**Folding camera quadcopter for travellers**

**Who and why**
- Holidaymakers and first-time pilots want aerial video from a drone that lives in a day bag. We sell it under our own brand.

**What it does**
- Sends live video to a phone and records on a microSD card (15 × 11 × 1 mm), changed without tools.
- Flies with our 2.4 GHz handset and returns by satellite position.
- Camera view adjusts from level to at least 40° down.
- Goes from bag to take-off without tools or loose parts.

**Size and mass**
- Folded: within 190 × 115 × 70 mm.
- Width over the turning propellers: 320 mm at most.
- Take-off mass: under 250 g, a common registration limit.

**Flight**
- Rated 7.4 V, 21 W in hover.
- At least 8 minutes' hover on one pack.
- Full thrust at least 1.3 times the weight.

**Abuse and safety**
- Survives 15 N upward on any one leg in a hard landing.
- A blocked propeller loses power within 0.5 s.
- Dry weather only, 0 to 40 °C.

**Must fit what we already sell**
- Charger: XT30 plug, body 10.2 × 5.2 mm. The pack comes out by hand.
- Clip-on propeller guards: one opening per rotor, 9.2 mm wide and 4.2 mm high, with a tongue 3 mm wide hanging 1.4 mm from its top edge.

**Volume, price and maker**
- 100,000 a year.
- Factory price: US$30 at most with one pack, without handset.
- The maker is a toy moulder with a hand assembly line. Operators place pieces and drive screws; they don't shim or adjust. Moulds with moving side cores cost extra, so each must earn its place.

---

**What the bag and the battery ask for**

The folded box is 190 × 115 × 70 mm and the flying width may be 320 mm, so something has to move. The hover rating of 21 W decides the propellers. I carry 160 g as the nominal mass, but my running sum of the pieces comes to about 183 g, so I size the drive for 183 g: 1.8 N, or 0.45 N a rotor. Ideal hover power rises as the inverse of propeller diameter. At 127 mm it is about 1.7 W a rotor; at 65 mm it would be about 3.4 W, and the whole aircraft would pass 21 W by a wide margin. I take 127 mm.

The rotors stand 160 mm apart across and 144 mm along. That leaves 17 mm between the front and rear discs and makes the width 160 + 127 = 287 mm.

**Folding four arms past each other**

The arms swing level about vertical hinges: the front pair 92° rearward, the rear pair 100° forward. With lengths of 54 and 45 mm from hinge to rotor, the folded pods on each side end 25.3 mm apart between centres. They are 22 mm across, so 3.3 mm remains between them.

Rigid propellers lose here. Two of 127 mm, 25 mm apart at the same height, would cross if laid lengthwise; laid crosswise they would stick out some 100 mm from the middle. So each blade swings on its own pin, 5.7 mm from the shaft. The front blades fold forward and the rear ones back. Flight straightens them: 0.7 g × 0.031 m × (817 rad/s)² is about 14 N on each pin.

**A motor that costs little and fits a low pod**

Brushless motors would need four three-phase controllers, which the US$30 price doesn't allow. A brushed coreless motor of 8.5 × 20 mm needs only one transistor switch. It turns 62,000 rpm free at 7.4 V with 1.4 ohm, which gives 1.14 mN m per ampere.

The propeller needs about 4.9 mN m at 6,400 rpm in hover and 7.3 mN m at 7,800 rpm. Driven directly, full throttle would take 6.4 A, more than the 5.3 A that the motor draws stalled. A nine-tooth pinion on a 54-tooth gear gives 6:1. At 1.2 A the motor turns 62,000 × (1 − 1.2 × 1.4 / 7.4) = 47,900 rpm, or just under 8,000 at the rotor before the voltage drop in switch and leads. The 1.7 A limit gives 1.7 × 1.14 × 6 = 11.6 mN m at the rotor before losses, and I count on 9.

Standing up, motor and shaft need 24 mm, and the pod with its lid is 15.2 mm high. The can would hang exposed below or lift the propeller. The hollow arm has room, so the motor lies in it under cooling slots and drives a crown gear.

A crown gear needs its depth set, and the line may not shim. The hub screw therefore clamps the upper bearing's inner ring between gear and hub, and that bearing alone sets the gear's height. The gear keeps 0.05 mm of play over the lower bearing. The two 683 bearings stand 12.8 mm apart between centres, one in the arm and one in its cover. The arm cover also carries the leg, so one moulding closes the gearbox, clamps the motor and lands the aircraft.

**Hinges that take a landing**

A 15 N push on a front foot acts 61.9 mm from the hinge: 0.93 N m. A free-standing 6.8 mm post would see 0.93 N m / 31 mm³ = 30 MPa before any notch effect, too close to the 42 MPa or so at which ABS yields. I hold every post at both ends. The front posts rise from the deck and are tied by a bridge; the rear ones hang from a yoke and are screwed to lugs of the hull.

A key on each post stops the arm open and folded. A stamped leaf spring of hard 301 steel clicks into grooves in the arm's root. I estimate 0.09 N m to move an arm, ten times the rotor's peak reaction of 9 mN m.

**Body, pack and camera**

The battery slides in low from the rear, and the deck lies over the front of its tunnel. The flight board sits above, the video board ahead, and the satellite receiver on the front bridge under the canopy. Two 500 mAh cells in series hold 3.7 Wh. The case rides on rails to an XT30 plug held between hull and deck. A latch on its lid keeps it in, and a fingertip hooks into a well under the pack. The card enters through a funnel in the hull's side.

A motorised camera mount loses on price. The barrel turns by hand on two trunnions, held by O-rings squeezed from 1.0 to 0.8 mm. With the axis through the barrel's middle, the bezel would come within about 1.5 mm of the ground at 45°. Moving the axis 2.5 mm ahead and 2.8 mm up leaves 4 mm.

**Making 100,000**

At this volume moulds pay for themselves. Shells, arms, covers, deck and hubs are ABS, with walls mostly of 1 mm, or 1.25 mm in hull and canopy, and draft along the draw. Slides go only where an opening lies across the draw: vents, card slot and battery door in the hull, the lugs' holes in the nose, and one slide in each arm. Blades are PP, which bends in a knock. The crown gear is acetal and the pinion PA6. The rotor shaft is cold-formed from 304 wire, then tapped and ground. Motors, bearings, cells, plugs, camera module, receiver and screws are bought.

**Leads, assembly and service**

Each motor's two leads run along the arm, leave under the hinge ring close to the post, and reach a two-way plug on the flight board. There they hardly lengthen as the arm folds. All four sockets share one polarity; two kinds of motor set the directions.

The arms are built first: upper bearing, shaft with gear, motor, cover, three screws, cap. The video board and camera drop into the hull, followed by the deck with the flight board on it. The nose slides on. Then come arms, springs, bridge, yoke, plugs and canopy, and last the propellers and pack. Four screws from below free the canopy, and three free an arm cover. Changing a motor takes both, as its leads plug in under the canopy.

**Check against the brief**

- Folded size: met, about 168 × 102 × 59 mm, including bezel, latch and blades.
- Flying width: met, 287 mm.
- Mass under 250 g: met on estimate, 160 g nominal and 183 g by the sum.
- Hover at 21 W: to be tested. The motors take 4 × 0.8 A × 5.7 V = 18 W, and the boards about 3 W. That leaves nothing for losses in switches and leads; they must be added to the sum, and mass cut if it passes 21 W.
- Eight minutes: to be tested. 3.7 Wh at 21 W is 10.6 minutes to empty, so about nine in use.
- Thrust: to be tested. An estimated 4 × 0.67 N is 1.5 times 183 g.
- 15 N on a leg: to be tested. I estimate 23 MPa in the leg's root. At the deck's front screw my estimates run from 15 to 34 MPa, and a drop test must settle it.
- Camera: met, level to 45° down where 40° is asked.
- Unfolding without tools or loose parts: met, as arms and blades stay on their hinges.
- Pack out by hand: latch and finger well are drawn, but the XT30's grip has to be measured against a fingertip's pull.
- Card changed by fingertip: to be tested. The socket has its place but isn't in the model yet, and must be chosen first.
- Charger plug: met, an XT30 with the 10.2 × 5.2 mm body.
- Guard openings: not met yet. They are 9.2 × 4.2 mm and the tongue hangs 1.4 mm, but it widens from 3 mm at its tip to 3.8 mm at its root. Its sides must become parallel.
- Live video, recording, handset link and satellite return: provided for on the boards, to be tested.
- Blocked propeller: to be tested. The board holds 1.7 A and opens the main switch after 0.2 s. Below 1.7 A × 1.4 ohm = 2.4 V a stalled motor never reaches that limit, so the controller needs a lower one at low throttle.
- Dry weather, 0 to 40 °C: to be tested.
- US$30: not costed; a priced parts list is due before release. Brushed motors, the hand-set camera and moulded hinges serve it.

Some weak spots stay open. A leg should yield at about 27 N, so a level fall of some 0.2 m onto a hard floor may whiten it. A 15 N sideways knock at the foot brings an estimated 34 MPa, not far below yield. Both call for a thicker leg root, unless the buyer, whom I have yet to ask, needs no more than the 15 N upward. The rotor bearings have no added seals against grit; a run in dust must show whether to change to a sealed type.

design.py (build123d, millimetres) builds the pieces and their assembly, and ends with product, the parts list, where each made piece names the folder of its shop programs. Its other words: bodies: what moves as one, the first standing still; joins: how the copies of a body hold; joints: a tree, each at 0 in the pose drawn; stops: copies that meet at the end of a range; couples: gears, screws, belts and cables; cables: drawn only; order: each copy with the way it comes from, and how far; show: about six seconds of the product at work; bends: pressed aside as the other moves; limbs: a latch, tab or flap that bends as part of its piece; yearly: how many are made in a year; spec: the ratings, loads, sizes and flows of such a product; drives: what moves each axis; balances: it walks, flies, swims or balances. Part 1 of 3:

FILE: design.py
"""Folding camera quadcopter. The nose points to -y and the aircraft's left side is +x."""
import functools
import math

from build123d import *


# ---- Mouldings
WALL, SHELL = 1.0, 1.25  # small pieces; hull and canopy
DRAFT = 1.0  # walls
BOSS_DRAFT = 0.6  # bosses, ribs and cores
BODY_SCREW, BODY_PILOT, BODY_CLEAR, BOSS_D = 1.7, 1.3, 1.9, 3.6  # thread-forming
ARM_SCREW, ARM_PILOT, ARM_CLEAR, ARM_BOSS_D = 1.4, 1.1, 1.6, 3.0  # thread-forming
PILOT_GRIP = 3

# ---- Axes
ROTOR_X, ROTOR_Y = 80, 72
SWEEP = 12  # the open arms lean this far fore and aft
FRONT_ARM, REAR_ARM = 54, 45  # hinge to rotor
FRONT_FOLD, REAR_FOLD = 92, 100
FRONT_HINGE = (ROTOR_X - FRONT_ARM * math.cos(math.radians(SWEEP)), -ROTOR_Y + FRONT_ARM * math.sin(math.radians(SWEEP)))
REAR_HINGE = (ROTOR_X - REAR_ARM * math.cos(math.radians(SWEEP)), ROTOR_Y - REAR_ARM * math.sin(math.radians(SWEEP)))
FRONT_SEAT = FRONT_FOLD - SWEEP - 90  # the front spring lies along the folded arm
CAMERA_Y, CAMERA_Z, CAMERA_TILT = -71.5, 17, 45
TRUNNION = (-2.5, 2.8)  # ahead of and above the barrel's middle: the barrel rises as it tilts, and the bezel stays 4 off the ground
TILT_Y, TILT_Z = CAMERA_Y + TRUNNION[0], CAMERA_Z + TRUNNION[1]

# ---- Canopy: rows of y, half width, crown height and fullness
DOME_BASE = 33
DOME = [(-85, 19.0, 43.2, 2.6), (-80, 26.2, 46.3, 2.7), (-75, 30.8, 48.6, 2.6), (-69, 33.4, 50.6, 2.5), (-61, 33.8, 52.4, 2.4), (-51, 31.9, 53.8, 2.4),
        (-39, 28.9, 54.8, 2.5), (-25, 26.6, 55.5, 2.7), (-9, 25.7, 55.8, 2.9), (9, 26.0, 55.7, 3.1), (27, 27.0, 55.3, 3.3), (45, 28.6, 54.5, 3.4), (63, 30.5, 53.4, 3.4)]
SEAM_Z, RIM_Z, SKIRT_Z, SHOULDER_Z, SHOULDER_R = 35, 43.1, 42, 47.2, 420
CANOPY_RIM = [(-90, SEAM_Z), (-69.1, SEAM_Z), (-68.7, 39.4), (-54, 39.4), (-38, 41), (-22, 42.3), (-7, RIM_Z), (27, RIM_Z), (32, SKIRT_Z), (90, SKIRT_Z)]
FLANK, FLANK_LEAN = [(0, -100), (50, -100), (50, -27), (25.6, -9), (23, 10), (19, 59.4), (0, 60.8)], 20  # the steep facet behind the waist
SHOULDER = [(0, -6), (22.4, -6), (27, 7), (40.2, 30, 12), (38.2, 46, 40), (35.4, 64.6, 10), (31.4, 73, 9), (21, 77.8, 20), (0, 79)]
TRIM = [(0, 78.4), (20.8, 77.2, 20), (31, 72.6, 8.5), (34.9, 64.4, 9.5), (37.7, 46, 40), (39.6, 30.2, 11), (25.2, 5.2, 0.5), (20.9, 23, 10), (19.9, 37.5, 6), (24.6, 48.5, 4), (22.2, 65.6, 2), (0, 68.4)]
TRIM_T, TRIM_PEG = 1, 1.8
TRIM_PEGS = [(29.5, 24), (33, 42), (10, 72.8)]
BUTTON_Y = 19
BUTTON = [(0, -5.4), (4.6, -4.8, 1.6), (3.9, 3, 6), (1, 8.8, 0.9)]  # half of the shield
BUTTON_COLLAR_Z, BUTTON_TRAVEL, BUTTON_PLAY, BUTTON_STEM = 52, 0.25, 0.45, 2.8  # the play keeps the collar from holding the switch down

# ---- Hull: half widths at the stations, level by level
HULL_Y = (-85, -80, -77, -73, -67, -60, -50, -30, -6)
HULL = [(10, (14, 16.5, 17.8, 19, 20, 20.4, 20.6, 20.8, 21), -4.5, 0.6),  # height, half widths, shift of the tail, wall factor
        (17, (16, 20.6, 22.6, 24.2, 25.3, 25.3, 24.9, 24.2, 24), -0.5, 1.1),
        (27, (17.8, 24.3, 27.1, 29.6, 31.4, 31.3, 29.3, 25.5, 24.3), 0, 1.06),
        (36, (18.8, 26, 29.1, 31.9, 33.6, 33.6, 31.2, 26.1, 24.5), 0.2, 1),
        (46, (19.1, 26.5, 29.7, 32.5, 34.2, 34.2, 31.8, 26.4, 24.7), 0.4, 1)]
HULL_FACETS = [(0, 9), (-0.7, 11.5), (-0.7, 23.9), (0, 24.6), (0.3, 41), (4.4, 52)]  # creases of the side: step, y
HULL_TAIL, HULL_CORNER = 77.5, (9, 4)
BELLY_Z = HULL[0][0]
FLOOR_Z = BELLY_Z + SHELL
DECK_Z = 26.2  # underside
LEDGE_Z = DECK_Z + WALL
YOKE_Z = 39.2
HULL_RIM = [(-90, SEAM_Z), (-68.75, SEAM_Z), (-68.45, LEDGE_Z), (-6.3, LEDGE_Z), (-6, RIM_Z), (10, RIM_Z), (10.2, 44.9), (50.4, 44.9), (50.6, YOKE_Z), (74.4, YOKE_Z), (74.5, SKIRT_Z), (90, SKIRT_Z)]
VENT_Y, VENT_Z, VENT = 3.6, 36.4, (10, 1.8)
FRONT_TUBE, TUBE_BORE = (17.3, -22), 3.7  # screw wells in the belly
POST_PAD, PAD_T = [(7, -63), (19, -63), (20.4, -66.5), (28, -66.5), (28, -58), (26.2, -52), (15.4, -52), (7, -55.5)], 1.6  # under the deck
DECK_COLLAR = 1.2  # two collars under the deck slip over the front tubes and locate it
DECK_SCREWS = [((13.6, -59.2), DECK_Z - PAD_T), ((19, 42), DECK_Z)]  # place and height of the boss
TONGUE_X, TONGUE_Y, TONGUE_Z = 28.4, -71.4, SEAM_Z - 1.8  # ribs of the canopy that reach into the hull's rim
BRIDGE_SCREW = (9.3, FRONT_HINGE[1])
BAY_X, BAY_Y, CHEEK_T = 19.8, -61.6, 1.3  # the camera's bay
KNUCKLE = [(20, 36), (24, 38.8), (29.1, 46.5), (29.1, 72.8), (20, 72.8)]  # the root of a rear arm
CARD_Y, CARD_Z = -39.9, 20.7  # a microSD card (11 x 1) in its push-push socket
CARD_THROAT, CARD_MOUTH = (-22.1, -22.6, 14.8, 2.2), (-27, 17, 8.8)  # a funnel for card and fingertip, whose throat frames the socket: x, width, height
GRIP_NOTCH, DOOR_LEAD = (19, 62.5), 0.7  # width and start of the notch in the belly; chamfer of the battery door

# ---- Nose
NOSE_Y, NOSE_Z, NOSE_PLAN_R, NOSE_SIDE_R, NOSE_T = -83.6, 35, 110, 40, 1.4
NOSE_EDGE = [(0, 46.2), (10, 45.7), (18, 44.2), (23.6, 41.7), (26.6, 38.2), (27.1, 33), (26.4, 26), (24.9, 19), (22.6, 13.2)]
NOSE_ARCH = [(22, 13.2), (20.6, 20), (19.6, 26.3, 1.5)]
GRILLE = [(0, 44.7), (10, 44.2), (18, 42.7), (23.4, 40.4), (25.5, 37.3), (23.6, 34.5), (16, 33.3), (0, 32.6)]
GRILLE_SINK, MESH_PITCH, MESH_HOLE = 0.4, (7.2, 3.1), (5.3, 2.3)
LAMP_X, LAMP_Z, LAMP_D, LAMP_Y = 22.3, 37.3, 4, -81.3
NOSE_SCREW, NOSE_LUG_Z, NOSE_LUG_T = (13, -76), 31.8, 1.2  # two lugs that are screwed down on the deck
LED_Y = -73.4  # flange

# ---- Arms, with the rotor's axis as their origin
ARM_W, ARM_Z, ARM_TOP = 13, 27.5, 39
POD_D, POD_Z = 22, 26.2
BLOCK, BLOCK_SEAM = [(0, 7.4), (-12.8, 7.4), (-14, 6.2)], (-10, 0.35)  # place and depth of the groove between block and pod
ROOT_WALL = 1.5  # the beam's sides thicken toward the hinge
SLOT_FIRST, SLOT_PITCH, SLOT = 19, 6.3, (2.8, 8.6)
SOCKET_W, SOCKET_Z, SOCKET_TONGUE = 9.2, (30.1, 34.3), (3, 1.4)  # for a propeller guard
CAP = [(3.4, 42.7), (4.6, 42.7), (4.8, 42.9), (7.3, 42.9), (7.8, 42.4), (7.85, 41.5), (8.3, 41.5), (8.55, 41.2), (8.6, 40.4), (9.05, 40.4), (9.3, 40.1), (9.35, ARM_TOP)]
LID_D, LID_Z = 18.6, 23.8
LEG_TOP, LEG_FOOT = (6.6, 9.4, 11, 11), (7.1, 7.9, 8.7, 8.6)  # inner face, edge, crown, width
LEG_CORE = [((7.65, 8.9, 9.95, 6.8), SOCKET_Z[0] + 0.3), ((7.9, 8.5, 9, 5.8), 15.5)]
LEG_BOX = (6, 5.8, SOCKET_Z[0] - 0.1)  # the leg runs on up into the pod and ties both wings: inner face, half width, top
WING_Z, WING_X = 32.4, -7  # the cover's spigot in the pod
POST_D, HINGE_PLAY, RING_Z, RING_L = 6.8, 0.2, 31, 6  # hinge post, and the ring in the arm's root
COLLAR_D, COLLAR_Z, SPIGOT = 8.6, RING_Z - 0.05, (3.9, 1.2)  # under the ring; spigot in the post's free end
KEY_R, KEY_ANGLE = 4.7, 40  # the post's key stops the arm, open and folded
WIRE_R, WIRE_Z = 4.85, (29.6, 30.4)
GROOVE_R, GROOVE_DEPTH, GROOVE_BIAS = 1.9, 0.7, 2  # detent, about 0.09 N m; the bias draws the arm onto its stops
SPRING_T, SPRING_W, SPRING_L, SPRING_R, SPRING_FLANK = 0.25, 7.4, 17.8, 1.5, 2.7
SPRING_BACK, SPRING_Z, SPRING_REST, SPRING_WINDOW = 8.9, 31.4, 7.6, 9.2
SPRING_FREE, SPRING_END_PLAY = 2, 0.4  # degrees that the nose is bent further than it sits; room for each end to spread
GROOVE_LEAD = GROOVE_BIAS + round(math.degrees(SPRING_END_PLAY / (ARM_W / 2)), 1)  # the spring first slides to its end stop
POD_SCREW, BEAM_SCREW = (-9.7, 5.6), -(SLOT_FIRST + 2.5 * SLOT_PITCH)
CRADLES = (-15.8, -(SLOT_FIRST + 1.5 * SLOT_PITCH))
LUG_R, LUG_DISH = 8.2, 7.4
LOW_LUG, LOW_LUG_T = [(-8, -1.2), (-2, -1.2), (-1.6, 3.9), (-7.4, 9.2), (-8, 9.2)], 1.5  # under a rear arm, from its hinge
BRACKET, BRACKET_Z = [(-8, -4.4), (4.5, -4.4, 4.3), (4.5, 2.9, 4.3), (-7, 9.3), (-8, 9.3)], (25.3, ARM_Z - 0.2)  # backs that lug, below the arm's sweep
REAR_TUBES = [(REAR_HINGE[0] - SPRING_BACK - TUBE_BORE / 2 - WALL - 0.06, REAR_HINGE[1] + s * SPRING_REST) for s in (-1, 1)]  # they back the rear springs
TUBES = [(FRONT_TUBE, DECK_Z), *((at, YOKE_Z) for at in REAR_TUBES)]

# ---- Rotor drive
MOTOR_D, MOTOR_L, MOTOR_SHAFT, MOTOR_KNURL, MOTOR_STICKOUT = 8.5, 20, 1, 1.06, 4
MOTOR_SQUEEZE = 0.06  # the cradles of arm and cover are this much under the can, and the cover's screws draw them shut
VOLTS, MOTOR_RPM, MOTOR_OHMS, MOTOR_LIMIT = 7.4, 62000, 1.4, 1.7  # free speed, winding, and the amperes that the flight board allows
MOTOR_X, MOTOR_Z = -11.2, 33.25  # the motor lies in the arm: the pod is too low to stand it up
MODULE, PINION_TEETH, GEAR_TEETH, PINION_SHIFT, BACKLASH = 0.3, 9, 54, 0.3, 0.08
PINION_TIP, PINION_ROOT, PINION_L, PINION_X = 1.7, 1.03, 3, -10.4
GEAR_FACE, GEAR_TIP, GEAR_ROOT, GEAR_WEB = (8, 9.2), (1.12, 1.18), 1.85, 1.1  # tip (at both ends of the face) and root are measured from the motor's axis
BEARING = (3, 7, 3)  # 683
LOW_BEARING_Z, TOP_BEARING_Z, END_PLAY = 24.8, 37.6, 0.05  # gear and hub clamp the upper bearing, which sets the mesh; the play is over the lower one
TOWER_D, TOWER_Z = 9.2, 41.6
SHAFT_D, SHAFT_Z, SHAFT_TOP, SHAFT_FLATS, FLATS_L = 3, 24.6, 55.6, 2.5, 4.5
KNURL_D, KNURL_Z, HUB_SCREW, HUB_THREAD, HUB_DRILL = 3.1, (30, 35), 1.6, 3.8, (1.25, 4.6)

# ---- Propellers
PROP_D, BLADE_PIVOT, BLADE_PIN, BLADE_ROOT_R, BLADE_EDGE = 127, 5.7, 2.5, 2.9, 0.75
HUB_SLEEVE_D, HUB_Z, HUB_FLOOR, HUB_NECK = 6, (41.9, 53.7), 55.2, (5.2, 56.6)
HUB_NOSE, HUB_DRAW = (5.3, 4.4), 0.1  # bears on the upper bearing's inner ring; room over the shaft for the screw to draw it tight
HUB_OVAL, PLATE_OVAL, PLATE_Z, PLATE_DISH = (16.6, 9), (17.8, 10.2), (57.9, 59.3), (6, 0.2)
BLADE_Z, BLADE_SWING = (55.35, 57.75), (-101, 111)
BLADE_FLAT = 2.6  # from the pivot to a flat on the root, which keeps the gate's stub off the hub's neck
PARKED = {"front": (100, 100, -85), "rear": (90, 95, -90)}  # folded: the hub against its arm, and both blades against the hub
BLADE = [(1.5, 2.3, 56.7, -2.3, 56.5, 1.9, 0), (5, 3.7, 57.0, -5, 55.9, 1.7, 0.2), (9, 4.8, 57.5, -9.4, 53.9, 1.5, 0.7), (14, 5.3, 57.8, -12, 52.4, 1.35, 1.0),
         (22, 5.5, 58.0, -11.2, 52.8, 1.25, 1.0), (34, 5.2, 58.1, -8.6, 54.3, 1.1, 0.8), (46, 4.4, 58.3, -6.2, 55.8, 0.95, 0.5), (53.5, 3.6, 58.3, -4.6, 56.8, 0.9, 0.3),
         (PROP_D / 2 - BLADE_PIVOT - 0.1, 1.8, 58.0, -3.4, 57.2, 0.85, 0.15)]  # station, y and z of the leading and the trailing edge, thickness, camber

# ---- Camera, with the barrel's middle as the origin
BARREL = [(0, 7.9), (11.4, 7.9), (11.8, 7.6), (12.2, 8.4), (17.3, 8.4), (18.7, 6.6), (18.95, 0)]  # x, radius
SNOUT_R, SNOUT_L, SNOUT_BORE, SNOUT_BLEND = 8.6, 11.8, 12.4, 2
BEZEL_D, BEZEL_L, BEZEL_DISH, PUPIL_D = 15, 3, 12.4, 4.8
WINDOW_D, WINDOW_T, WINDOW_SEAT = 7, 1, 1.2
WINDOW_FLAT = 3  # from the middle to a flat, which keeps the gate's stub inside the seat
TRUNNION_D, TRUNNION_END, FRICTION_RING, RING_PAD = 4, 21.4, (4, 1), (19, 5.8)  # the pad that the ring rubs on: x, diameter
BACK_FLAT, SHELL_SPIGOT, MODULE_KEY = 6, 0.8, (2, 6)  # a flat that clears the deck at full tilt; bosses nest; ribs clock the module
CAMERA_SCREW_X, SENSOR_Y, SENSOR = 13.5, -5, (8.5, 3, 7, 6.8)  # board size and depth, lens diameter and length
TILT_LUG, FLEX_SLOT = (7, 10.6, 11.05, 1.8), (13, 1.4, -2)  # x from, x to, reach, thickness; width, height and level of the flat cable's slot

# ---- Battery and boards
PACK_W, PACK_Y, PACK_Z, PACK_WALL = 28, (-2, 78.4), (11.45, 24.9), 1
CELL, CELL_Y = (25, 50, 5.2), 35
LATCH_W, LATCH_T, LATCH_ROOT, LATCH_BARB, LATCH_PRESS, LATCH_NOTCH, LATCH_TAB = 12, 1.6, 59.5, 1.35, 5, 2.7, 2.8
PACK_LEAD, FINGER_WELL = (0.35, 1), (16, 64.5, 75, 4.5)  # chamfers of lid and tray; the well under the pack: width, y from, y to, depth
PLUG, PLUG_PITCH, PLUG_Z = (10.2, 5.2), 5, 22.2  # XT30
PLUG_GRIP, PLUG_GRIP_Y = 0.35, PACK_Y[0] - 8  # the recess in each side of the XT30 plug
BOARD_T, BOARD_HOLE, BOARD_CORNER = 0.8, 2, 1.5
FLIGHT_BOARD, FLIGHT_AT, FLIGHT_HOLES = (30, 62), (0, 16, 36), (11.5, 27.5)
VIDEO_BOARD, VIDEO_AT, VIDEO_HOLES = (44, 29), (0, -41.5, 19), (18.8, 11.4)
BAROMETER_AT, FOAM, FOAM_WINDOW = (10.5, -3), (8, 8, 2), 4
SWITCH_H = 5
RECEIVER, AERIAL, AERIAL_Y = (15, 15, 6), (26, 6, 0.3), -21
MOTOR_PLUGS, LAMP_PLUG, VIDEO_PLUG, RECEIVER_PLUG = (11.3, 19.6), (-4.1, -22.6), (4.1, -22.6), (0, -17)  # places on the flight board
PH, SH = (2, 3.9, 4.5, 6, 8, -0.55), (1, 3, 2.9, 4.25, 6.3, 0.45)  # JST: pitch, length over the outer pins, width, height, mated height, offset
SUPPLY_PADS, AERIAL_PAD = (2.3, -28.6), (6, 29)
FLEX_SOCKET, SUPPLY_SOCKET, WIFI_SOCKET, CARD_SOCKET_X = (0, -9.8), (14.7, 3.5), (7.9, 11.4), -13.3  # places on the video board

LEAN = math.tan(math.radians(DRAFT))
SIDES = (1, -1)


# ---------------------------------------------------------------- shapes that several pieces use
def polar(r, angle):
    return r * math.cos(math.radians(angle)), r * math.sin(math.radians(angle))


def both(points):
    """Each (x, y) on the left and on the right."""
    return [(s * x, y) for x, y in points for s in SIDES]


def whole(half):
    """A symmetric outline from its +x half; points on the middle line stand once."""
    return [*half, *((-p[0], *p[1:]) for p in half[::-1] if p[0])]


def rect(x0, x1, y0, y1, r=0):
    return [(x0, y0, r), (x1, y0, r), (x1, y1, r), (x0, y1, r)]


def shifted(points, inset):
    """The corners of a polygon whose sides are moved inward."""
    corners = [Vector(*p[:2]) for p in points]
    way = math.copysign(1, sum(a.cross(b).Z for a, b in zip(corners, corners[1:] + corners[:1])))
    out = []
    for k, p in enumerate(points):
        a, b = (corners[k] - corners[k - 1]).normalized(), (corners[(k + 1) % len(points)] - corners[k]).normalized()
        at = corners[k] + Vector(0, 0, way).cross(a + b) * (inset / (1 + a.dot(b)))
        radius = max(p[2] - inset * math.copysign(1, way * a.cross(b).Z), 0.1) if len(p) > 2 and p[2] else 0
        out.append((at.X, at.Y, radius))
    return out


def outline(points, z=0, inset=0):
    """A closed wire through corners (x, y) or (x, y, radius)."""
    points = shifted(points, inset)
    corners, runs = [Vector(x, y, z) for x, y, _ in points], []
    for k, c in enumerate(corners):
        a, b, r = (corners[k - 1] - c).normalized(), (corners[(k + 1) % len(corners)] - c).normalized(), points[k][2]
        half = math.radians(a.get_angle(b)) / 2
        runs.append((c + a * (r / math.tan(half)), c + (a + b).normalized() * (r / math.sin(half) - r), c + b * (r / math.tan(half))) if r else (c,))
    edges = []
    for run, following in zip(runs, runs[1:] + runs[:1]):
        if len(run) > 1:
            edges.append(Edge.make_three_point_arc(*run))
        edges.append(Edge.make_line(run[-1], following[0]))
    return Wire(edges)


def prism(points, z0, z1, draft=DRAFT, inset=0):
    """The outline at z0, drawn to z1 and leaning in by the draft."""
    if not draft:
        return Solid.extrude(Face(outline(points, z0, inset)), (0, 0, z1 - z0))
    return Solid.make_loft([outline(points, z0, inset), outline(points, z1, inset + abs(z1 - z0) * math.tan(math.radians(draft)))], True)


def block(x0, x1, y0, y1, z0, z1):
    return Solid.make_box(abs(x1 - x0), abs(y1 - y0), abs(z1 - z0), Plane((min(x0, x1), min(y0, y1), min(z0, z1))))


def post(at, root, tip, d, draft=BOSS_DRAFT):
    """A boss or a core pin along z, d across at its tip."""
    plane, high = Plane((*at, root), x_dir=(1, 0, 0), z_dir=(0, 0, tip - root)), abs(tip - root)
    return Solid.make_cone(d / 2 + high * math.tan(math.radians(draft)), d / 2, high, plane) if draft else Solid.make_cylinder(d / 2, high, plane)


def pin(at, z0, z1, d):
    return post(at, z0, z1, d, 0)


def pilot(at, mouth, end, d):
    """A hole along z with a lead-in at its mouth; it is straight where it grips, and drafted beyond."""
    way = math.copysign(1, end - mouth)
    straight = mouth + way * min(abs(end - mouth), PILOT_GRIP)
    beyond = [post(at, end, straight, d, -BOSS_DRAFT)] if abs(end - straight) > 0.01 else []
    return pin(at, mouth, straight, d) + [post(at, mouth, mouth + 0.3 * way, d, 35), *beyond]


def bore(at, mouth, end, d):
    """A cored hole along z, d across at its end, with a lead-in at its mouth."""
    wide = d + 2 * abs(end - mouth) * math.tan(math.radians(BOSS_DRAFT))
    return post(at, mouth, end, d) + post(at, mouth, mouth + math.copysign(0.3, end - mouth), wide - 0.02, 35)


def rod(start, way, length, d):
    return Solid.make_cylinder(d / 2, length, Plane(start, z_dir=way))


def turned(points, axis=Axis.Z):
    """A body of revolution from (radius, height) about z, or from (x, y) about x or y."""
    return Solid.revolve(Face(Wire.make_polygon([(a, 0, b) if axis == Axis.Z else (a, b, 0) for a, b in points])), 360, axis)


def across(points, x0=-70, x1=70):
    """A side view (y, z), drawn along x."""
    return Solid.extrude(Face(Wire.make_polygon([(x0, y, z) for y, z in points])), (x1 - x0, 0, 0))


def hinge_frame(hinge, angle):
    return Pos(*hinge) * Rot(0, 0, angle)


def sector(start, end):
    return [(0, 0), *(polar(9, start + (end - start) * k / 3) for k in range(4))]


def keyed(root, tip, span, play=0.0):
    """A hinge post whose key points to +x; with the fold added to its span, and play, it is the arm's bore."""
    flanks = prism(sector(-span / 2, span / 2), tip, root, -BOSS_DRAFT, -0.02 * bool(play))
    return post((0, 0), root, tip, POST_D + play) + (post((0, 0), root, tip, 2 * KEY_R + play) & flanks)


def hinge_post(root, tip):
    """The post with a lead-in, and a socket for the spigot that holds its free end."""
    body, way = keyed(root, tip, KEY_ANGLE).solid(), math.copysign(1, root - tip)
    body = body.chamfer(0.4, None, min(body.faces(), key=lambda face: abs(face.center().Z - tip)).edges())
    return body - post((0, 0), tip, tip + way * (SPIGOT[1] + 0.15), SPIGOT[0] + 0.07, DRAFT)


def spigot(at, root, way):
    return pin(at, root, root + way * (SPIGOT[1] - 0.2), SPIGOT[0]) + post(at, root + way * (SPIGOT[1] - 0.2), root + way * SPIGOT[1], SPIGOT[0] - 0.2, 25)


def paired(shape):
    """A feature of the left side, and its mirror image."""
    return [shape, shape.mirror(Plane.YZ)]


# ---------------------------------------------------------------- the skin
@functools.cache
def dome(inset=0.0):
    sections = []
    for k, (y, width, top, n) in enumerate(DOME):
        a, b = DOME[max(k - 1, 0)], DOME[min(k + 1, len(DOME) - 1)]
        width -= inset * math.hypot(1, (b[1] - a[1]) / (b[0] - a[0]))
        high = top - inset * math.hypot(1, (b[2] - a[2]) / (b[0] - a[0])) - DOME_BASE
        points = []
        for angle in (0, 7, 16, 29, 45, 60, 75, 90):
            c, s = polar(1, angle)
            r = (abs(c) ** n + s ** n) ** (-1 / n)
            points.append(((width - 2 * LEAN * high * r * s) * r * c * (angle < 90), DOME_BASE + high * r * s))
        points = [Vector(x, y, z) for x, z in whole(points)]
        steps = [0, 0.45, 1.05, 2, 3.3, 4.8, 6.4, 8]
        arch = Edge.make_spline(points, parameters=steps + [16 - s for s in steps[-2::-1]])
        sections.append(Wire([arch, Edge.make_line(points[-1], points[0])]))
    return Solid.make_loft(sections)


def crown(inset=0.0):
    """All that lies under the shoulders' arched top."""
    r = SHOULDER_R - inset
    arch = [Vector(x, -20, SHOULDER_Z - SHOULDER_R + math.sqrt(r * r - x * x)) for x in range(-60, 61, 5)]
    low = [arch[-1], (60, -20, 20), (-60, -20, 20), arch[0]]
    section = Wire([Edge.make_spline(arch), *(Edge.make_line(p, q) for p, q in zip(low, low[1:]))])
    return Solid.make_loft([Pos(0, y) * section for y in range(0, 121, 20)])


def shoulder_height(x):
    return SHOULDER_Z - x * x / (2 * SHOULDER_R)


@functools.cache
def canopy_body(inset=0.0):
    flank = prism(whole(FLANK), SKIRT_Z, 58, FLANK_LEAN, inset / math.cos(math.radians(FLANK_LEAN))) + block(-45, 45, -95, -8, DOME_BASE - 1, SKIRT_Z)
    return (dome(inset) & flank) + (prism(whole(SHOULDER), SKIRT_Z - 1, SHOULDER_Z + 1, 4, inset) & crown(inset))


def hull_level(level, inset):
    z, widths, tail, factor = level
    side, rear, end = widths[-1], widths[-1] + HULL_FACETS[-1][0], HULL_TAIL + tail
    half = [(0, HULL_Y[0]), *zip(widths, HULL_Y), *((side + step, y) for step, y in HULL_FACETS), (rear, end - HULL_CORNER[1]), (rear - HULL_CORNER[0], end), (0, end)]
    points = [Vector(x, y, z + inset * (z == BELLY_Z)) for x, y, _ in shifted(whole(half), inset * factor)[1:len(half) - 1]]
    edges, bow = [], len(HULL_Y)
    for s in SIDES:
        run = [Vector(s * p.X, p.Y, p.Z) for p in points]
        edges += [Edge.make_spline(run[:bow], parameters=[y - HULL_Y[0] for y in HULL_Y]), *(Edge.make_line(a, b) for a, b in zip(run[bow - 1:], run[bow:]))]
    return Wire(edges + [Edge.make_line(p, (-p.X, p.Y, p.Z)) for p in (points[0], points[-1])])


@functools.cache
def hull_body(inset=0.0):
    levels = [hull_level(level, inset) for level in HULL]
    knuckle = prism(KNUCKLE, ARM_Z + inset, HULL[-1][0] - 0.4, -DRAFT, inset)
    return Solid.make_loft(levels[:2], True) + Solid.make_loft(levels[1:]) + paired(knuckle)


@functools.cache
def nose_body(inset=0.0):
    """All that lies behind the nose's doubly curved front."""
    centre, r = NOSE_Y + NOSE_PLAN_R, NOSE_SIDE_R - inset
    arc = [Vector(0, NOSE_Y + NOSE_SIDE_R - c, NOSE_Z + s) for c, s in (polar(r, a) for a in range(-60, 61, 10))]
    corners = [arc[-1], Vector(0, -20, arc[-1].Z), Vector(0, -20, arc[0].Z), arc[0]]
    section = Wire([Edge.make_spline(arc), *(Edge.make_line(a, b) for a, b in zip(corners, corners[1:]))])
    return Solid.make_loft([section.rotate(Axis((0, centre, 0), (0, 0, 1)), angle) for angle in range(-40, 41, 8)])


@functools.cache
def ahead_of_shells():
    return block(-50, 50, -130, -60, 2, 62) - nose_body(NOSE_T)


def nose_land(room):
    """Blunts the inner edge of a shell where it meets the nose."""
    mouth = nose_body(NOSE_T + 0.9).faces().sort_by(Axis.Y)[0] & room
    return [Solid.extrude(face, (0, -2, 0)) for face in mouth.faces()]


def under_canopy_rim():
    return across([*CANOPY_RIM, (90, 0), (-90, 0)])


def over_hull_rim():
    return across([*HULL_RIM, (90, 70), (-90, 70)]) + paired(prism(rect(24.8, 40, 70, 80), YOKE_Z, 50, -DRAFT))


def button_outline(z0, z1, inset, draft=0):
    return Pos(0, BUTTON_Y) * prism(whole(BUTTON), z0, z1, draft, inset)


# ---------------------------------------------------------------- body
def canopy_holes():
    """Openings that the outer half of the mould forms."""
    return [button_outline(BUTTON_COLLAR_Z, 58, -0.15, -DRAFT), *(pin(at, RIM_Z, 48, TRIM_PEG) for at in both(TRIM_PEGS))]


@functools.cache
def make_canopy():
    inside = canopy_body(WALL * 0.3)
    with BuildPart() as canopy:
        add(canopy_body())
        add(canopy_body(SHELL) + block(-10, 10, -84, -70, 30, 36), mode=Mode.SUBTRACT)
        add(under_canopy_rim(), mode=Mode.SUBTRACT)
        add(ahead_of_shells(), mode=Mode.SUBTRACT)
        add(nose_land(canopy_body(SHELL - 0.04)), mode=Mode.SUBTRACT)
        for at in both([FRONT_TUBE]):  # screw bosses
            add(post(at, 56, LEDGE_Z, BOSS_D) & (inside + block(-22, 22, -30, -15, 20, 40)))
            add(pilot(at, LEDGE_Z, LEDGE_Z + 15, BODY_PILOT), mode=Mode.SUBTRACT)
        for at in both(REAR_TUBES[1:]):
            add(post(at, shoulder_height(at[0]) - WALL / 2, YOKE_Z + WALL, BOSS_D))
            add(pilot(at, YOKE_Z + WALL, shoulder_height(at[0]) - 0.9, BODY_PILOT), mode=Mode.SUBTRACT)
        rim = (inside - under_canopy_rim()) + (hull_body(SHELL + 0.1) & block(-40, 40, TONGUE_Y - 2, TONGUE_Y + 2, TONGUE_Z - 1, SEAM_Z + 0.5))
        add([tongue & rim for tongue in paired(prism(rect(TONGUE_X - 0.15, 36, TONGUE_Y - 0.65, TONGUE_Y + 0.65), 45, TONGUE_Z, BOSS_DRAFT))])
        add(button_outline(BUTTON_COLLAR_Z, 58, -1.15, -DRAFT) & inside)  # collar that guides the button
        add(canopy_holes(), mode=Mode.SUBTRACT)
    return canopy.part


@functools.cache
def make_shoulder_trim():
    with BuildPart() as trim:
        add(prism(whole(TRIM), SHOULDER_Z - 2.2, SHOULDER_Z + TRIM_T + 0.2, 2))
        add(crown(-TRIM_T), mode=Mode.INTERSECT)
        add(crown(), mode=Mode.SUBTRACT)
        for at in both(TRIM_PEGS):
            z = shoulder_height(at[0])
            add([pin(at, z + 0.4, z - 1.6, TRIM_PEG - 0.1), post(at, z - 1.6, z - 2, TRIM_PEG - 0.56, 30)])
    return trim.part


@functools.cache
def make_power_button():
    stem_z = FLIGHT_AT[2] + BOARD_T + SWITCH_H
    flange = BUTTON_COLLAR_Z - BUTTON_PLAY
    with BuildPart() as button:
        add(button_outline(flange, 58, 0.05, DRAFT) & dome(-0.05))
        add(button_outline(flange - WALL, flange, -0.9))  # flange
        add(button_outline(flange - WALL, 54.1, 1.1, DRAFT), mode=Mode.SUBTRACT)
        add(post((0, BUTTON_Y), 54.3, stem_z, BUTTON_STEM))  # stem
    return button.part


def hull_wells():
    """The screw wells, which open to the belly."""
    return [post(at, BELLY_Z - 1, top - WALL, TUBE_BORE) for tube, top in TUBES for at in both([tube])]


def hull_vents(reach=26):
    return paired(Plane.YZ * prism(rect(VENT_Y - VENT[0] / 2, VENT_Y + VENT[0] / 2, VENT_Z - VENT[1] / 2, VENT_Z + VENT[1] / 2, 0.8), 22, reach, 0))


def card_slot(reach=29):
    (inner, neck, *throat), (lip, *mouth) = CARD_THROAT, CARD_MOUTH
    rows = [(inner + 0.3, *throat), (neck, *throat), (lip, *mouth), (-reach, mouth[0] + (lip + reach) * 2 * LEAN, mouth[1] + (lip + reach) * 2 * LEAN)]
    return Solid.make_loft([Plane.YZ * outline(rect(CARD_Y - w / 2, CARD_Y + w / 2, CARD_Z - h / 2, CARD_Z + h / 2, 0.3), x) for x, w, h in rows], True)


def card_housing():
    """The wall round the card's funnel, which reaches in to the socket's mouth."""
    x, half, top = CARD_THROAT[0], CARD_MOUTH[1] / 2 + WALL, CARD_Z + CARD_THROAT[3] / 2 + 0.9
    roof = front_view(outline([(x + 1, 12), (x + 1, top - 0.9), (x - 3.6, top + 3.1), (-30, top + 3.1), (-30, 12)]), CARD_Y - 12, CARD_Y + 12)
    return prism(rect(-29, x, CARD_Y - half, CARD_Y + half), 14, DECK_Z, BOSS_DRAFT) & roof


def battery_door(reach=82):
    """With a lead-in at its lintel and its sides."""
    half, top, skin = PACK_W / 2 + 0.3, PACK_Z[1] + PACK_WALL + 0.25, HULL_TAIL - 0.1
    rows = [(70, 0), (skin - DOOR_LEAD, 0), (skin + 0.3, DOOR_LEAD + 0.3), (reach, DOOR_LEAD + 0.3 + (reach - skin) * LEAN)]
    return Solid.make_loft([Plane.XZ * outline(rect(-half - flare, half + flare, FLOOR_Z, top + flare), -y) for y, flare in rows], True)


def camera_bay():
    return prism(rect(-BAY_X + 0.1, BAY_X - 0.1, -95, BAY_Y - 0.1), BELLY_Z - 1, DECK_Z + 1, -BOSS_DRAFT)


def knuckle_windows():
    x, y = REAR_HINGE
    return paired(prism(rect(x - 9, x - 5, y - SPRING_WINDOW / 2, y + SPRING_WINDOW / 2), ARM_Z + SHELL + 0.05, YOKE_Z + 1, -DRAFT))


def over_low_lug(z):
    x, y = REAR_HINGE
    return prism(rect(x - 7.4, x + 6, y - SPRING_WINDOW / 2 + 0.1, y + LOW_LUG[-1][1] + 0.1), z, YOKE_Z + 1, -DRAFT)


def video_screws():
    return [(VIDEO_AT[0] + s * VIDEO_HOLES[0], VIDEO_AT[1] + t * VIDEO_HOLES[1]) for s, t in ((1, -1), (-1, 1), (1, 1), (-1, -1))]


@functools.cache
def make_hull():
    inside, low = hull_body(WALL * 0.3), FLOOR_Z - 0.4
    hx, hy = REAR_HINGE
    with BuildPart() as hull:
        add(hull_body())
        add(hull_body(SHELL), mode=Mode.SUBTRACT)
        add(nose_land(hull_body(SHELL - 0.04)), mode=Mode.SUBTRACT)
        # Camera bay: cheeks with slots for the trunnions, and a back wall with notches for the flat cable and the stop lugs
        add(prism(rect(-BAY_X - CHEEK_T - 0.25, BAY_X + CHEEK_T + 0.25, -84, BAY_Y + CHEEK_T + 0.25), BELLY_Z, DECK_Z, BOSS_DRAFT) & inside)
        add(camera_bay(), mode=Mode.SUBTRACT)
        slot = TRUNNION_D / 2 + 0.1
        add(rod((-BAY_X - 2, TILT_Y, TILT_Z), (1, 0, 0), 2 * BAY_X + 4, 2 * slot), mode=Mode.SUBTRACT)
        add(across([(TILT_Y - slot, TILT_Z), (TILT_Y + slot, TILT_Z), (TILT_Y + slot + 0.2, DECK_Z + 1), (TILT_Y - slot - 0.2, DECK_Z + 1)], -BAY_X - 2, BAY_X + 2), mode=Mode.SUBTRACT)
        add(prism(rect(-TILT_LUG[1], TILT_LUG[1], BAY_Y - 1, BAY_Y + 3), CAMERA_Z + FLEX_SLOT[2] - FLEX_SLOT[1], DECK_Z + 1, -DRAFT), mode=Mode.SUBTRACT)
        add(paired(prism(rect(TILT_LUG[0] - 0.5, TILT_LUG[1] + 0.5, BAY_Y - 1, BAY_Y + 3), FLOOR_Z, DECK_Z + 1, -DRAFT)), mode=Mode.SUBTRACT)
        add(prism(rect(-BAY_X - 3, BAY_X + 3, min(y for _, y in POST_PAD) - 0.2, BAY_Y + 3), DECK_Z - PAD_T - 0.1, DECK_Z + 1, -DRAFT), mode=Mode.SUBTRACT)
        # Tubes for the body screws, and bosses for deck and video board
        for tube, top in TUBES:
            add([post(at, BELLY_Z, top, TUBE_BORE + 2 * WALL) & inside for at in both([tube])])
            add([pin(at, top - 2, top, BODY_CLEAR) for at in both([tube])], mode=Mode.SUBTRACT)
        for spots, top in (*((both([at]), z) for at, z in DECK_SCREWS), (video_screws(), VIDEO_AT[2])):
            add([post(at, low, top, BOSS_D) & inside for at in spots])
            add([pilot(at, top, FLOOR_Z + 1, BODY_PILOT) for at in spots], mode=Mode.SUBTRACT)
        add([rib & inside for rib in paired(prism(rect(20, 26, BUTTON_Y - 0.8, BUTTON_Y + 0.8), low, DECK_Z, BOSS_DRAFT))])  # they carry the deck under the button
        # Battery rails, end stops and the plug's cradle, whose front ribs stand in the plug's recesses
        near, far, front = PACK_W / 2 + 0.2, PACK_W / 2 + 1.55, PACK_Y[0] - 0.02
        add(paired(prism([(near, 58), (near + 1.8, 68), (far + 1.8, 68), (far, 58), (far, front - 1.4), (10, front - 1.4), (10, front), (near, front)], low, FLOOR_Z + 2, BOSS_DRAFT)))
        runner = across([(front, low), (front, PACK_Z[0] - 0.02), (66, PACK_Z[0] - 0.02), (69.5, low)], 11, 12)
        add(paired(runner))
        for y, top in ((PACK_Y[0] - 2.5, PLUG_Z + 2), (PLUG_GRIP_Y, PLUG_Z)):
            add(prism(rect(-6.7, 6.7, y - 0.8, y + 0.8), low, top, BOSS_DRAFT))
        add(prism(rect(-0.8, 0.8, PACK_Y[0] - 12, PACK_Y[0] - 2.5), low, PLUG_Z + 1, BOSS_DRAFT))
        for half, y0, y1 in ((PLUG[0] / 2 + 0.02, PACK_Y[0] - 5, PACK_Y[0]), (PLUG[0] / 2 - PLUG_GRIP + 0.02, PACK_Y[0] - 10.3, PACK_Y[0] - 4)):
            add(prism(rect(-half, half, y0, y1), PLUG_Z - PLUG[1] / 2, DECK_Z, -BOSS_DRAFT), mode=Mode.SUBTRACT)
        add(battery_door(), mode=Mode.SUBTRACT)
        add(prism(rect(-GRIP_NOTCH[0] / 2, GRIP_NOTCH[0] / 2, GRIP_NOTCH[1], 90, 3), BELLY_Z - 1, FLOOR_Z + 0.1, 0), mode=Mode.SUBTRACT)
        add(card_housing() & inside)
        # Knuckles: a window for spring and wires, ledges and end stops for the spring, and the lower lug of the hinge
        add(paired(prism(rect(hx - 8, hx - 6.4, hy, hy + 12), ARM_Z, YOKE_Z + 0.5) & over_low_lug(ARM_Z)))
        add(knuckle_windows(), mode=Mode.SUBTRACT)
        for (x, y), s in zip(REAR_TUBES, (-1, 1)):
            add([rib & inside for rib in paired(prism(rect(x + 2, hx - 7, y - s * 1.6, y + s * 2.3), low, SPRING_Z - 0.1, BOSS_DRAFT))])
            add([rib & inside for rib in paired(prism(rect(x + 1.6, hx - 7, hy + s * (SPRING_L / 2 + SPRING_END_PLAY - 0.2), hy + s * (SPRING_L / 2 + 1.9)), low, YOKE_Z, BOSS_DRAFT))])
        add(paired(Pos(hx, hy) * prism(LOW_LUG, BRACKET_Z[1] - 0.3, ARM_Z + LOW_LUG_T, 0)))
        add(paired(Pos(hx, hy) * prism(BRACKET, *BRACKET_Z[::-1], 2)))
        add(paired(Pos(hx, hy) * prism(rect(-8, -6.95, BRACKET[0][1] - 0.4, BRACKET[-1][1] + 0.3), ARM_Z + 0.1, BRACKET_Z[0] - 0.1, 2)))
        for at in both([REAR_HINGE]):
            add([post(at, BRACKET_Z[1] - 0.5, COLLAR_Z, COLLAR_D - 0.05), spigot(at, COLLAR_Z, 1)])
            add([post(at, BRACKET_Z[0], COLLAR_Z - WALL, TUBE_BORE), pin(at, ARM_Z, ARM_TOP, BODY_CLEAR)], mode=Mode.SUBTRACT)
        add([*hull_wells(), *hull_vents(), card_slot()], mode=Mode.SUBTRACT)
        add(over_hull_rim(), mode=Mode.SUBTRACT)
        add(ahead_of_shells(), mode=Mode.SUBTRACT)
    return hull.part


def front_view(wire, y0=-90, y1=-65):
    """An outline (x, z) that is drawn along y."""
    return Solid.extrude(Face(Plane.XZ.offset(-y0) * wire), (0, y1 - y0, 0))


def lamp_holes():
    return [Plane.XZ * pin(at, 60, 95, LAMP_D) for at in both([(LAMP_X, LAMP_Z)])]


@functools.cache
def make_nose():
    edge, arch = whole(NOSE_EDGE[::-1]), whole(NOSE_ARCH)
    rim = Wire([Edge.make_spline([Vector(*p) for p in edge]), *(Edge.make_line(a[:2], b[:2]) for a, b in zip([edge[0], (edge[0][0], 5), (edge[-1][0], 5)], [(edge[0][0], 5), (edge[-1][0], 5), edge[-1]]))])
    grille, within = [Wire([Edge.make_spline([Vector(x, z) for x, z, _ in shifted(whole(GRILLE), inset)], periodic=True)]) for inset in (0, 0.5)]
    field = Face(within) - [Face(Wire.make_circle(LAMP_D / 2 + 1.2, Plane(at))) for at in both([(LAMP_X, LAMP_Z)])]
    (px, pz), (hx, hz) = MESH_PITCH, MESH_HOLE
    spots = [((i + j % 2 / 2) * px, 38.6 + j * pz / 2) for j in range(-4, 5) for i in range(-4, 4)]
    diamonds = [Face(outline([(x - hx / 2, z), (x, z - hz / 2), (x + hx / 2, z), (x, z + hz / 2)])) & field for x, z in spots]
    with BuildPart() as nose:
        add(front_view(rim))
        add(front_view(outline([(30, 0), (30, arch[0][1]), *arch, (-30, arch[0][1]), (-30, 0)])), mode=Mode.SUBTRACT)
        add(lamp_holes(), mode=Mode.SUBTRACT)
        add(nose_body(), mode=Mode.INTERSECT)
        add(nose_body(NOSE_T), mode=Mode.SUBTRACT)
        add(front_view(grille) - [rod((x, -95, z), (0, 1, 0), 35, LAMP_D + 1.4) for x, z in both([(LAMP_X, LAMP_Z)])] - nose_body(GRILLE_SINK), mode=Mode.SUBTRACT)
        add([front_view(d.faces()[0].outer_wire()) for d in diamonds if d and d.faces() and d.faces()[0].area > 1.8], mode=Mode.SUBTRACT)
        for x, y in both([NOSE_SCREW]):  # channel-shaped lugs that slide over the deck's bosses
            half, under, over = BOSS_D / 2 + 0.1, NOSE_LUG_Z - 0.06, NOSE_LUG_Z + NOSE_LUG_T + 0.06
            channel = whole([(0, over), (half + 1.2, over), (half + 1.2, under - 2.6), (half, under - 2.6), (half, under), (0, under)])
            add(along_y(Pos(x, 0) * prism(channel, 6.5 - y, -y - 2.4, BOSS_DRAFT)) & nose_body(0.7))
            add(pin((x, y), under - 1, over + 1, BODY_CLEAR), mode=Mode.SUBTRACT)
    return nose.part


@functools.cache
def make_lamp_lens():
    r = LAMP_D / 2 - 0.03
    with BuildPart() as lens:
        with BuildSketch(Plane.XZ):
            with BuildLine():
                Polyline((r, -0.5), (r, -2.1), (r - 0.3, -2.4), (0, -2.4), (0, 0))
                TangentArc((0, 0), (r, -0.5), tangent=(1, 0))
            make_face()
        revolve()
    return lens.part


def flight_screws():
    return both([(FLIGHT_HOLES[0], FLIGHT_AT[1] + s * FLIGHT_HOLES[1]) for s in SIDES])


def deck_windows():
    return [rect(-18, 18, -50, -28, 2), rect(-13, 13, -25, -14.5, 2), rect(-18.5, 18.5, -7, BUTTON_Y - 2, 2), rect(-18.5, 18.5, BUTTON_Y + 2, 38.5, 2), rect(-8, 8, 35, 43, 2), rect(-5, 5, -56, -46, 2),
            rect(-8.5, 8.5, -76, -65, 2)]

@functools.cache
def make_deck():
    """Roof of the battery tunnel and floor of the front arms' pockets."""
    seat = hinge_frame(FRONT_HINGE, FRONT_SEAT)
    face, end = -ARM_W / 2 - 0.3, SPRING_L / 2 + SPRING_END_PLAY
    (ax, ay, _), (bx, by, _) = [tuple((seat * Pos(face, y)).position) for y in (-end - WALL, end + WALL)]
    with BuildPart() as deck:
        add(Solid.extrude(Face(hull_level((DECK_Z, *HULL[2][1:]), 1.75)), (0, 0, WALL)) & prism(whole([(0, -80.4), (13, -80), (25.5, -77), (35, -77), (35, 46.5), (0, 46.5)]), DECK_Z - 1, DECK_Z + 2, 0))
        # Pocket walls, with a window and a seat for each detent spring
        add(paired(prism([(ax, ay), (bx, by), (22.4, -3), (22.4 - 1.35, -3), (bx - 1.35, by + 0.1), (ax - 1.33, ay + 0.25)], LEDGE_Z, RIM_Z, BOSS_DRAFT)))
        add(paired(block(10, 30, -75, by + 1.5, YOKE_Z, 50)), mode=Mode.SUBTRACT)
        add(paired(seat * prism(rect(-10, -5, -SPRING_WINDOW / 2, SPRING_WINDOW / 2), LEDGE_Z, YOKE_Z + 1, -DRAFT)), mode=Mode.SUBTRACT)
        for s in SIDES:
            corner = [(face - 0.5, s * (end + 1.1)), (-SPRING_BACK - 1.6, s * (end + 1.1)), (-SPRING_BACK - 1.6, s * (SPRING_REST - 0.9)), (-SPRING_BACK - 0.35, s * (SPRING_REST - 0.9)),
                      (-SPRING_BACK + 0.07, s * SPRING_REST), (-SPRING_BACK - 0.35, s * (SPRING_REST + 0.9)), (-SPRING_BACK - 0.35, s * (end - 0.06)), (face - 0.5, s * (end - 0.06))]
            add(paired(seat * prism(corner, LEDGE_Z, YOKE_Z, BOSS_DRAFT)))
            add(paired(seat * prism(rect(-SPRING_BACK - 0.5, face - 0.5, s * (SPRING_REST - 0.3), s * (end + 0.5)), LEDGE_Z, SPRING_Z - 0.1, BOSS_DRAFT)))
        # Hinge posts, each on a thicker pad, and a wall between them that holds the bridge sideways
        add(paired(prism(POST_PAD, DECK_Z, DECK_Z - PAD_T)))
        add(paired(hinge_frame(FRONT_HINGE, FRONT_FOLD / 2 - SWEEP) * hinge_post(LEDGE_Z, YOKE_Z)))
        for at in both([FRONT_HINGE]):
            add(post(at, LEDGE_Z, COLLAR_Z, COLLAR_D - 0.05))
            add([pilot(at, YOKE_Z - SPIGOT[1] - 0.15, RING_Z + 2.3, BODY_PILOT), post(at, DECK_Z - PAD_T, RING_Z + 1.3, 2.6)], mode=Mode.SUBTRACT)
        add(prism(rect(-BRIDGE_SCREW[0], BRIDGE_SCREW[0], BRIDGE_SCREW[1] - 0.62, BRIDGE_SCREW[1] + 0.62), LEDGE_Z, YOKE_Z, BOSS_DRAFT))
        # A rib that backs the flight board under its switch, and a saddle that carries the battery plug by its recesses and keeps it in the hull's cradle
        rib = [(-21, LEDGE_Z), (21, LEDGE_Z), (21, LEDGE_Z + 1.2), (2.5, FLIGHT_AT[2] - 0.03), (-2.5, FLIGHT_AT[2] - 0.03), (-21, LEDGE_Z + 1.2)]
        add(prism(rect(-22, 22, BUTTON_Y - 0.58, BUTTON_Y + 0.58), LEDGE_Z, FLIGHT_AT[2], BOSS_DRAFT) & front_view(outline(rib), BUTTON_Y - 2, BUTTON_Y + 2))
        waist = PLUG[0] / 2 - PLUG_GRIP - 0.02
        add(prism(rect(-waist - 1.3, waist + 1.3, PLUG_GRIP_Y - 0.8, PLUG_GRIP_Y + 0.8), DECK_Z, PLUG_Z + 0.2, BOSS_DRAFT))
        add(prism(rect(-waist, waist, PLUG_GRIP_Y - 2, PLUG_GRIP_Y + 2), PLUG_Z + PLUG[1] / 2 + 0.05, PLUG_Z, -BOSS_DRAFT), mode=Mode.SUBTRACT)
        # Tabs that keep the camera's trunnions, cradles for the lamps, and bosses for flight board, bridge and nose
        add(paired(prism(rect(BAY_X - 0.03, BAY_X + CHEEK_T + 0.05, TILT_Y - TRUNNION_D / 2, TILT_Y + TRUNNION_D / 2), DECK_Z, TILT_Z + TRUNNION_D / 2 + 0.1, BOSS_DRAFT)))
        y, gap = LED_Y - 1.3, 3.04
        add(paired(prism(rect(LAMP_X - 2.7, LAMP_X + 2.7, y, y + 1.2), LEDGE_Z, LAMP_Z + 1.8, BOSS_DRAFT)))
        add(paired(rod((LAMP_X, y - 1, LAMP_Z), (0, 1, 0), 3, gap) + block(LAMP_X - gap / 2, LAMP_X + gap / 2, y - 1, y + 2, LAMP_Z, LAMP_Z + 3)), mode=Mode.SUBTRACT)
        for spots, top in ((flight_screws(), FLIGHT_AT[2]), (both([BRIDGE_SCREW]), YOKE_Z), (both([NOSE_SCREW]), NOSE_LUG_Z)):
            add([post(at, LEDGE_Z, top, BOSS_D, DRAFT) for at in spots])
            add([pilot(at, top, LEDGE_Z + 0.3, BODY_PILOT) for at in spots], mode=Mode.SUBTRACT)
        add([pin(at, DECK_Z - PAD_T, LEDGE_Z, BODY_CLEAR) for at in both([FRONT_TUBE, *(at for at, _ in DECK_SCREWS)])], mode=Mode.SUBTRACT)
        for at in both([FRONT_TUBE]):
            add(post(at, DECK_Z, DECK_Z - DECK_COLLAR, TUBE_BORE + 4 * WALL + 0.2) - post(at, DECK_Z - DECK_COLLAR, DECK_Z, TUBE_BORE + 2 * WALL + 0.1, 3))
        add([prism(window, DECK_Z, LEDGE_Z, 0) for window in deck_windows()], mode=Mode.SUBTRACT)
    return deck.part


@functools.cache
def make_front_bridge():
    """Ties the front posts, covers their springs and carries the satellite receiver."""
    hx, hy = FRONT_HINGE
    with BuildPart() as bridge:
        add(prism(whole([(0, hy - 7), (14, hy - 7), (15, hy - 9, 1), (19.5, hy - 9, 1), (hx + 3.2, hy - 3, 2.5), (hx + 3.2, hy + 3, 2.5), (22, hy + 11, 1), (17, hy + 11, 1), (14, hy + 7), (0, hy + 7)]), YOKE_Z, YOKE_Z + WALL, 0))
        add([spigot(at, YOKE_Z, -1) for at in both([FRONT_HINGE])])
        with Locations(*[(x, y, YOKE_Z) for x, y in both([FRONT_HINGE, BRIDGE_SCREW])]):
            Cylinder(BODY_CLEAR / 2, 4, mode=Mode.SUBTRACT)
    return bridge.part


@functools.cache
def make_rear_yoke():
    hx, hy = REAR_HINGE
    lug = [(hx - 8.6, hy - 11.7), (hx + LUG_R, hy - LUG_R + 0.6, LUG_R - 1), (hx + LUG_R, hy + LUG_R - 0.2, LUG_R - 1), (hx - 8.6, hy + 11.5)]
    with BuildPart() as yoke:
        add(prism(whole([(0, hy - 4), (16, hy - 4), (21, hy - 11.6), (hx - 8, hy - 11.6), (hx - 8, hy + 11.3), (21, hy + 11.3), (16, hy + 4), (0, hy + 4)]), YOKE_Z, YOKE_Z + WALL, 0))
        add(prism(rect(LUG_DISH / 2 + 0.3 - hx, hx - LUG_DISH / 2 - 0.3, hy - 0.95, hy + 0.95), YOKE_Z + WALL, YOKE_Z + 5.3, BOSS_DRAFT))  # rib from post to post
        add(paired(prism(lug, YOKE_Z, SKIRT_Z - 0.55, 6) + prism(lug, SKIRT_Z - 0.55, SKIRT_Z - 0.05, 45, (SKIRT_Z - 0.55 - YOKE_Z) * math.tan(math.radians(6)))))
        for at in both(REAR_TUBES[:1]):
            add(post(at, YOKE_Z, YOKE_Z + 5.6, BOSS_D))
            add(pilot(at, YOKE_Z, YOKE_Z + 5.6, BODY_PILOT), mode=Mode.SUBTRACT)
        add(paired(hinge_frame(REAR_HINGE, SWEEP - REAR_FOLD / 2) * hinge_post(YOKE_Z, COLLAR_Z)))
        for at in both([REAR_HINGE]):
            add(post(at, SKIRT_Z, SKIRT_Z - 0.7, LUG_DISH - 0.8, 30), mode=Mode.SUBTRACT)
            add(pilot(at, COLLAR_Z + SPIGOT[1] + 0.15, YOKE_Z + 1, BODY_PILOT), mode=Mode.SUBTRACT)
        add([pin(at, YOKE_Z, SKIRT_Z, BODY_CLEAR) for at in both(REAR_TUBES[1:])], mode=Mode.SUBTRACT)
    return yoke.part


# ---------------------------------------------------------------- arms
def pod_block():
    return BLOCK + [(x, -y) for x, y in BLOCK[::-1]]


def round_bar(length, half, z):
    a, b, c, d = [(x, y, z) for x, y in ((-6, half), (-length, half), (-length, -half), (-6, -half))]
    return Wire([Edge.make_line(a, b), Edge.make_three_point_arc(b, (-length - half, 0, z), c), Edge.make_line(c, d), Edge.make_line(d, a)])


def arm_body(length, inset=0.0):
    top = ARM_TOP - inset
    bar = Solid.make_loft([round_bar(length, ARM_W / 2 - inset - (z - ARM_Z) * LEAN, z) for z in (ARM_Z, top)], True)
    return bar + post((0, 0), POD_Z, top, POD_D - 2 * inset - 2 * (top - POD_Z) * LEAN, DRAFT) + prism(pod_block(), POD_Z, top, DRAFT, inset)


def arm_room(length):
    top, half = ARM_TOP - WALL, ARM_W / 2 - WALL + 0.02
    channel = Solid.make_loft([round_bar(length, half - (z - POD_Z) * LEAN, z) for z in (POD_Z, top)], True)
    hinge_ring = prism(rect(-length - ARM_W, RING_L - length, -ARM_W, ARM_W), ARM_TOP, RING_Z)
    return channel - hinge_ring + post((0, 0), POD_Z, top, POD_D - 2 * WALL - 2 * (top - POD_Z) * LEAN, DRAFT)


def channel_half(length, x):
    """Half the width between the beam's sides, at their lower edge."""
    start = BLOCK[-1][0]
    return ARM_W / 2 - WALL - (ROOT_WALL - WALL) * max(0, (start - x) / (start + length - RING_L))


def wire_notch(length, angles):
    return Pos(-length, 0) * prism(sector(*angles), POD_Z, RING_Z, 2)


def guard_socket(reach=13):
    (low, high), half, (wide, deep) = SOCKET_Z, SOCKET_W / 2, SOCKET_TONGUE
    return across([(-half, low), (half, low), (half, high), (wide / 2 + 0.4, high), (wide / 2, high - deep), (-wide / 2, high - deep), (-wide / 2 - 0.4, high), (-half, high)], 8, reach)


def pod_screws():
    return [(POD_SCREW[0], s * POD_SCREW[1]) for s in SIDES]


def motor_room(play):
    return rod((MOTOR_X + 0.05, 0, MOTOR_Z), (-1, 0, 0), MOTOR_L + 0.3, MOTOR_D + play)


# Left arms: length, slots, fold, and the angles of the detent's two grooves and of the notch under the ring
ARMS = {"front": (FRONT_ARM, 4, FRONT_FOLD, [180 + FRONT_SEAT + SWEEP - a for a in (-GROOVE_LEAD, FRONT_FOLD + GROOVE_LEAD)], (73, 222)),
        "rear": (REAR_ARM, 3, REAR_FOLD, [180 - SWEEP + a for a in (-GROOVE_LEAD, REAR_FOLD + GROOVE_LEAD)], (98, 285))}  # a step at the root clears lug and wires as the arm folds


@functools.cache
def left_arm(end):
    length, slots, fold, grooves, notch = ARMS[end]
    roof, (mouth, far) = ARM_TOP - WALL, (RING_Z, ARM_TOP) if end == "front" else (ARM_TOP, RING_Z)
    with BuildPart() as arm:
        add(arm_body(length))
        chamfer(arm.faces().sort_by(Axis.Z)[-1].edges(), 0.35)
        add(arm_room(length), mode=Mode.SUBTRACT)
        ring = RING_L - length
        for s in SIDES:
            side = [(BLOCK[-1][0], s * (ARM_W / 2 - WALL + 0.05)), (ring - 0.3, s * channel_half(length, ring)), (ring - 2.5, s * (ARM_W / 2 - WALL + 0.05)), (ring - 2.5, s * 5.9), (BLOCK[-1][0], s * 5.9)]
            add(prism(side, ARM_Z, roof + 0.3, -BOSS_DRAFT))
            (x, deep), face = BLOCK_SEAM, BLOCK[0][1]
            groove = [Wire.make_polygon([(x + u, s * (face - (z - POD_Z) * LEAN + v), z) for u, v in ((0, -deep), (2 * deep, deep), (-2 * deep, deep))]) for z in (POD_Z, ARM_TOP)]
            add(Solid.make_loft(groove, True), mode=Mode.SUBTRACT)
        # Bearing tower
        add([pin((0, 0), TOP_BEARING_Z, TOWER_Z - 0.3, TOWER_D), post((0, 0), TOWER_Z - 0.3, TOWER_Z, TOWER_D - 0.6, 45)])
        add([pilot((0, 0), TOP_BEARING_Z, TOP_BEARING_Z + BEARING[2], BEARING[1] - 0.04), pin((0, 0), TOP_BEARING_Z, TOWER_Z, HUB_NOSE[0] + 0.5)], mode=Mode.SUBTRACT)
        # Motor cradles and screw bosses
        add([prism(rect(x - 0.5, x + 0.5, -5.8, 5.8), roof + 0.3, MOTOR_Z + 0.2, BOSS_DRAFT) for x in CRADLES])
        add(motor_room(-MOTOR_SQUEEZE), mode=Mode.SUBTRACT)
        for at, tip in [(at, POD_Z) for at in pod_screws()] + [((BEAM_SCREW, 0), ARM_Z + 2.2)]:
            add(post(at, roof + 0.3, tip, ARM_BOSS_D - 0.2))
            add(pilot(at, tip, tip + 6, ARM_PILOT), mode=Mode.SUBTRACT)
        # Hinge bore with the key's sweep, detent grooves and the wires' way out
        add(Pos(-length, 0) * keyed(mouth, far, fold + KEY_ANGLE, HINGE_PLAY), mode=Mode.SUBTRACT)
        for angle in grooves:
            x, y = polar(ARM_W / 2 - GROOVE_DEPTH + GROOVE_R, angle)
            add(post((x - length, y), ARM_TOP + 1, RING_Z, 2 * GROOVE_R + 2 * (RING_Z - ARM_Z) * LEAN, DRAFT), mode=Mode.SUBTRACT)
        add(wire_notch(length, notch), mode=Mode.SUBTRACT)
        with BuildSketch(Plane.XY.offset(roof)):
            with Locations(*[(-SLOT_FIRST - k * SLOT_PITCH, 0) for k in range(slots)]):
                RectangleRounded(*SLOT, 0.6)
        extrude(amount=WALL, mode=Mode.SUBTRACT)
        add(guard_socket(), mode=Mode.SUBTRACT)
    return arm.part


def make_front_left_arm():
    return left_arm("front")


def make_rear_left_arm():
    return left_arm("rear")


def make_front_right_arm():
    with BuildPart() as arm:
        add(left_arm("front"))
        mirror(about=Plane.XZ, mode=Mode.REPLACE)
    return arm.part


def make_rear_right_arm():
    with BuildPart() as arm:
        add(left_arm("rear"))
        mirror(about=Plane.XZ, mode=Mode.REPLACE)
    return arm.part


def leg_section(sizes, z):
    inner, edge, crown, width = sizes
    a, b, c, d = [(x, y * width / 2, z) for x, y in ((inner, -0.94), (edge, -1), (edge, 1), (inner, 0.94))]
    return Wire([Edge.make_line(a, b), Edge.make_three_point_arc(b, (crown, 0, z), c), Edge.make_line(c, d), Edge.make_line(d, a)])


def leg_core(grow=0.0):
    return Solid.make_loft([leg_section((inner - grow, edge + grow, crown + grow, width + 2 * grow), z - grow) for (inner, edge, crown, width), z in LEG_CORE], True)
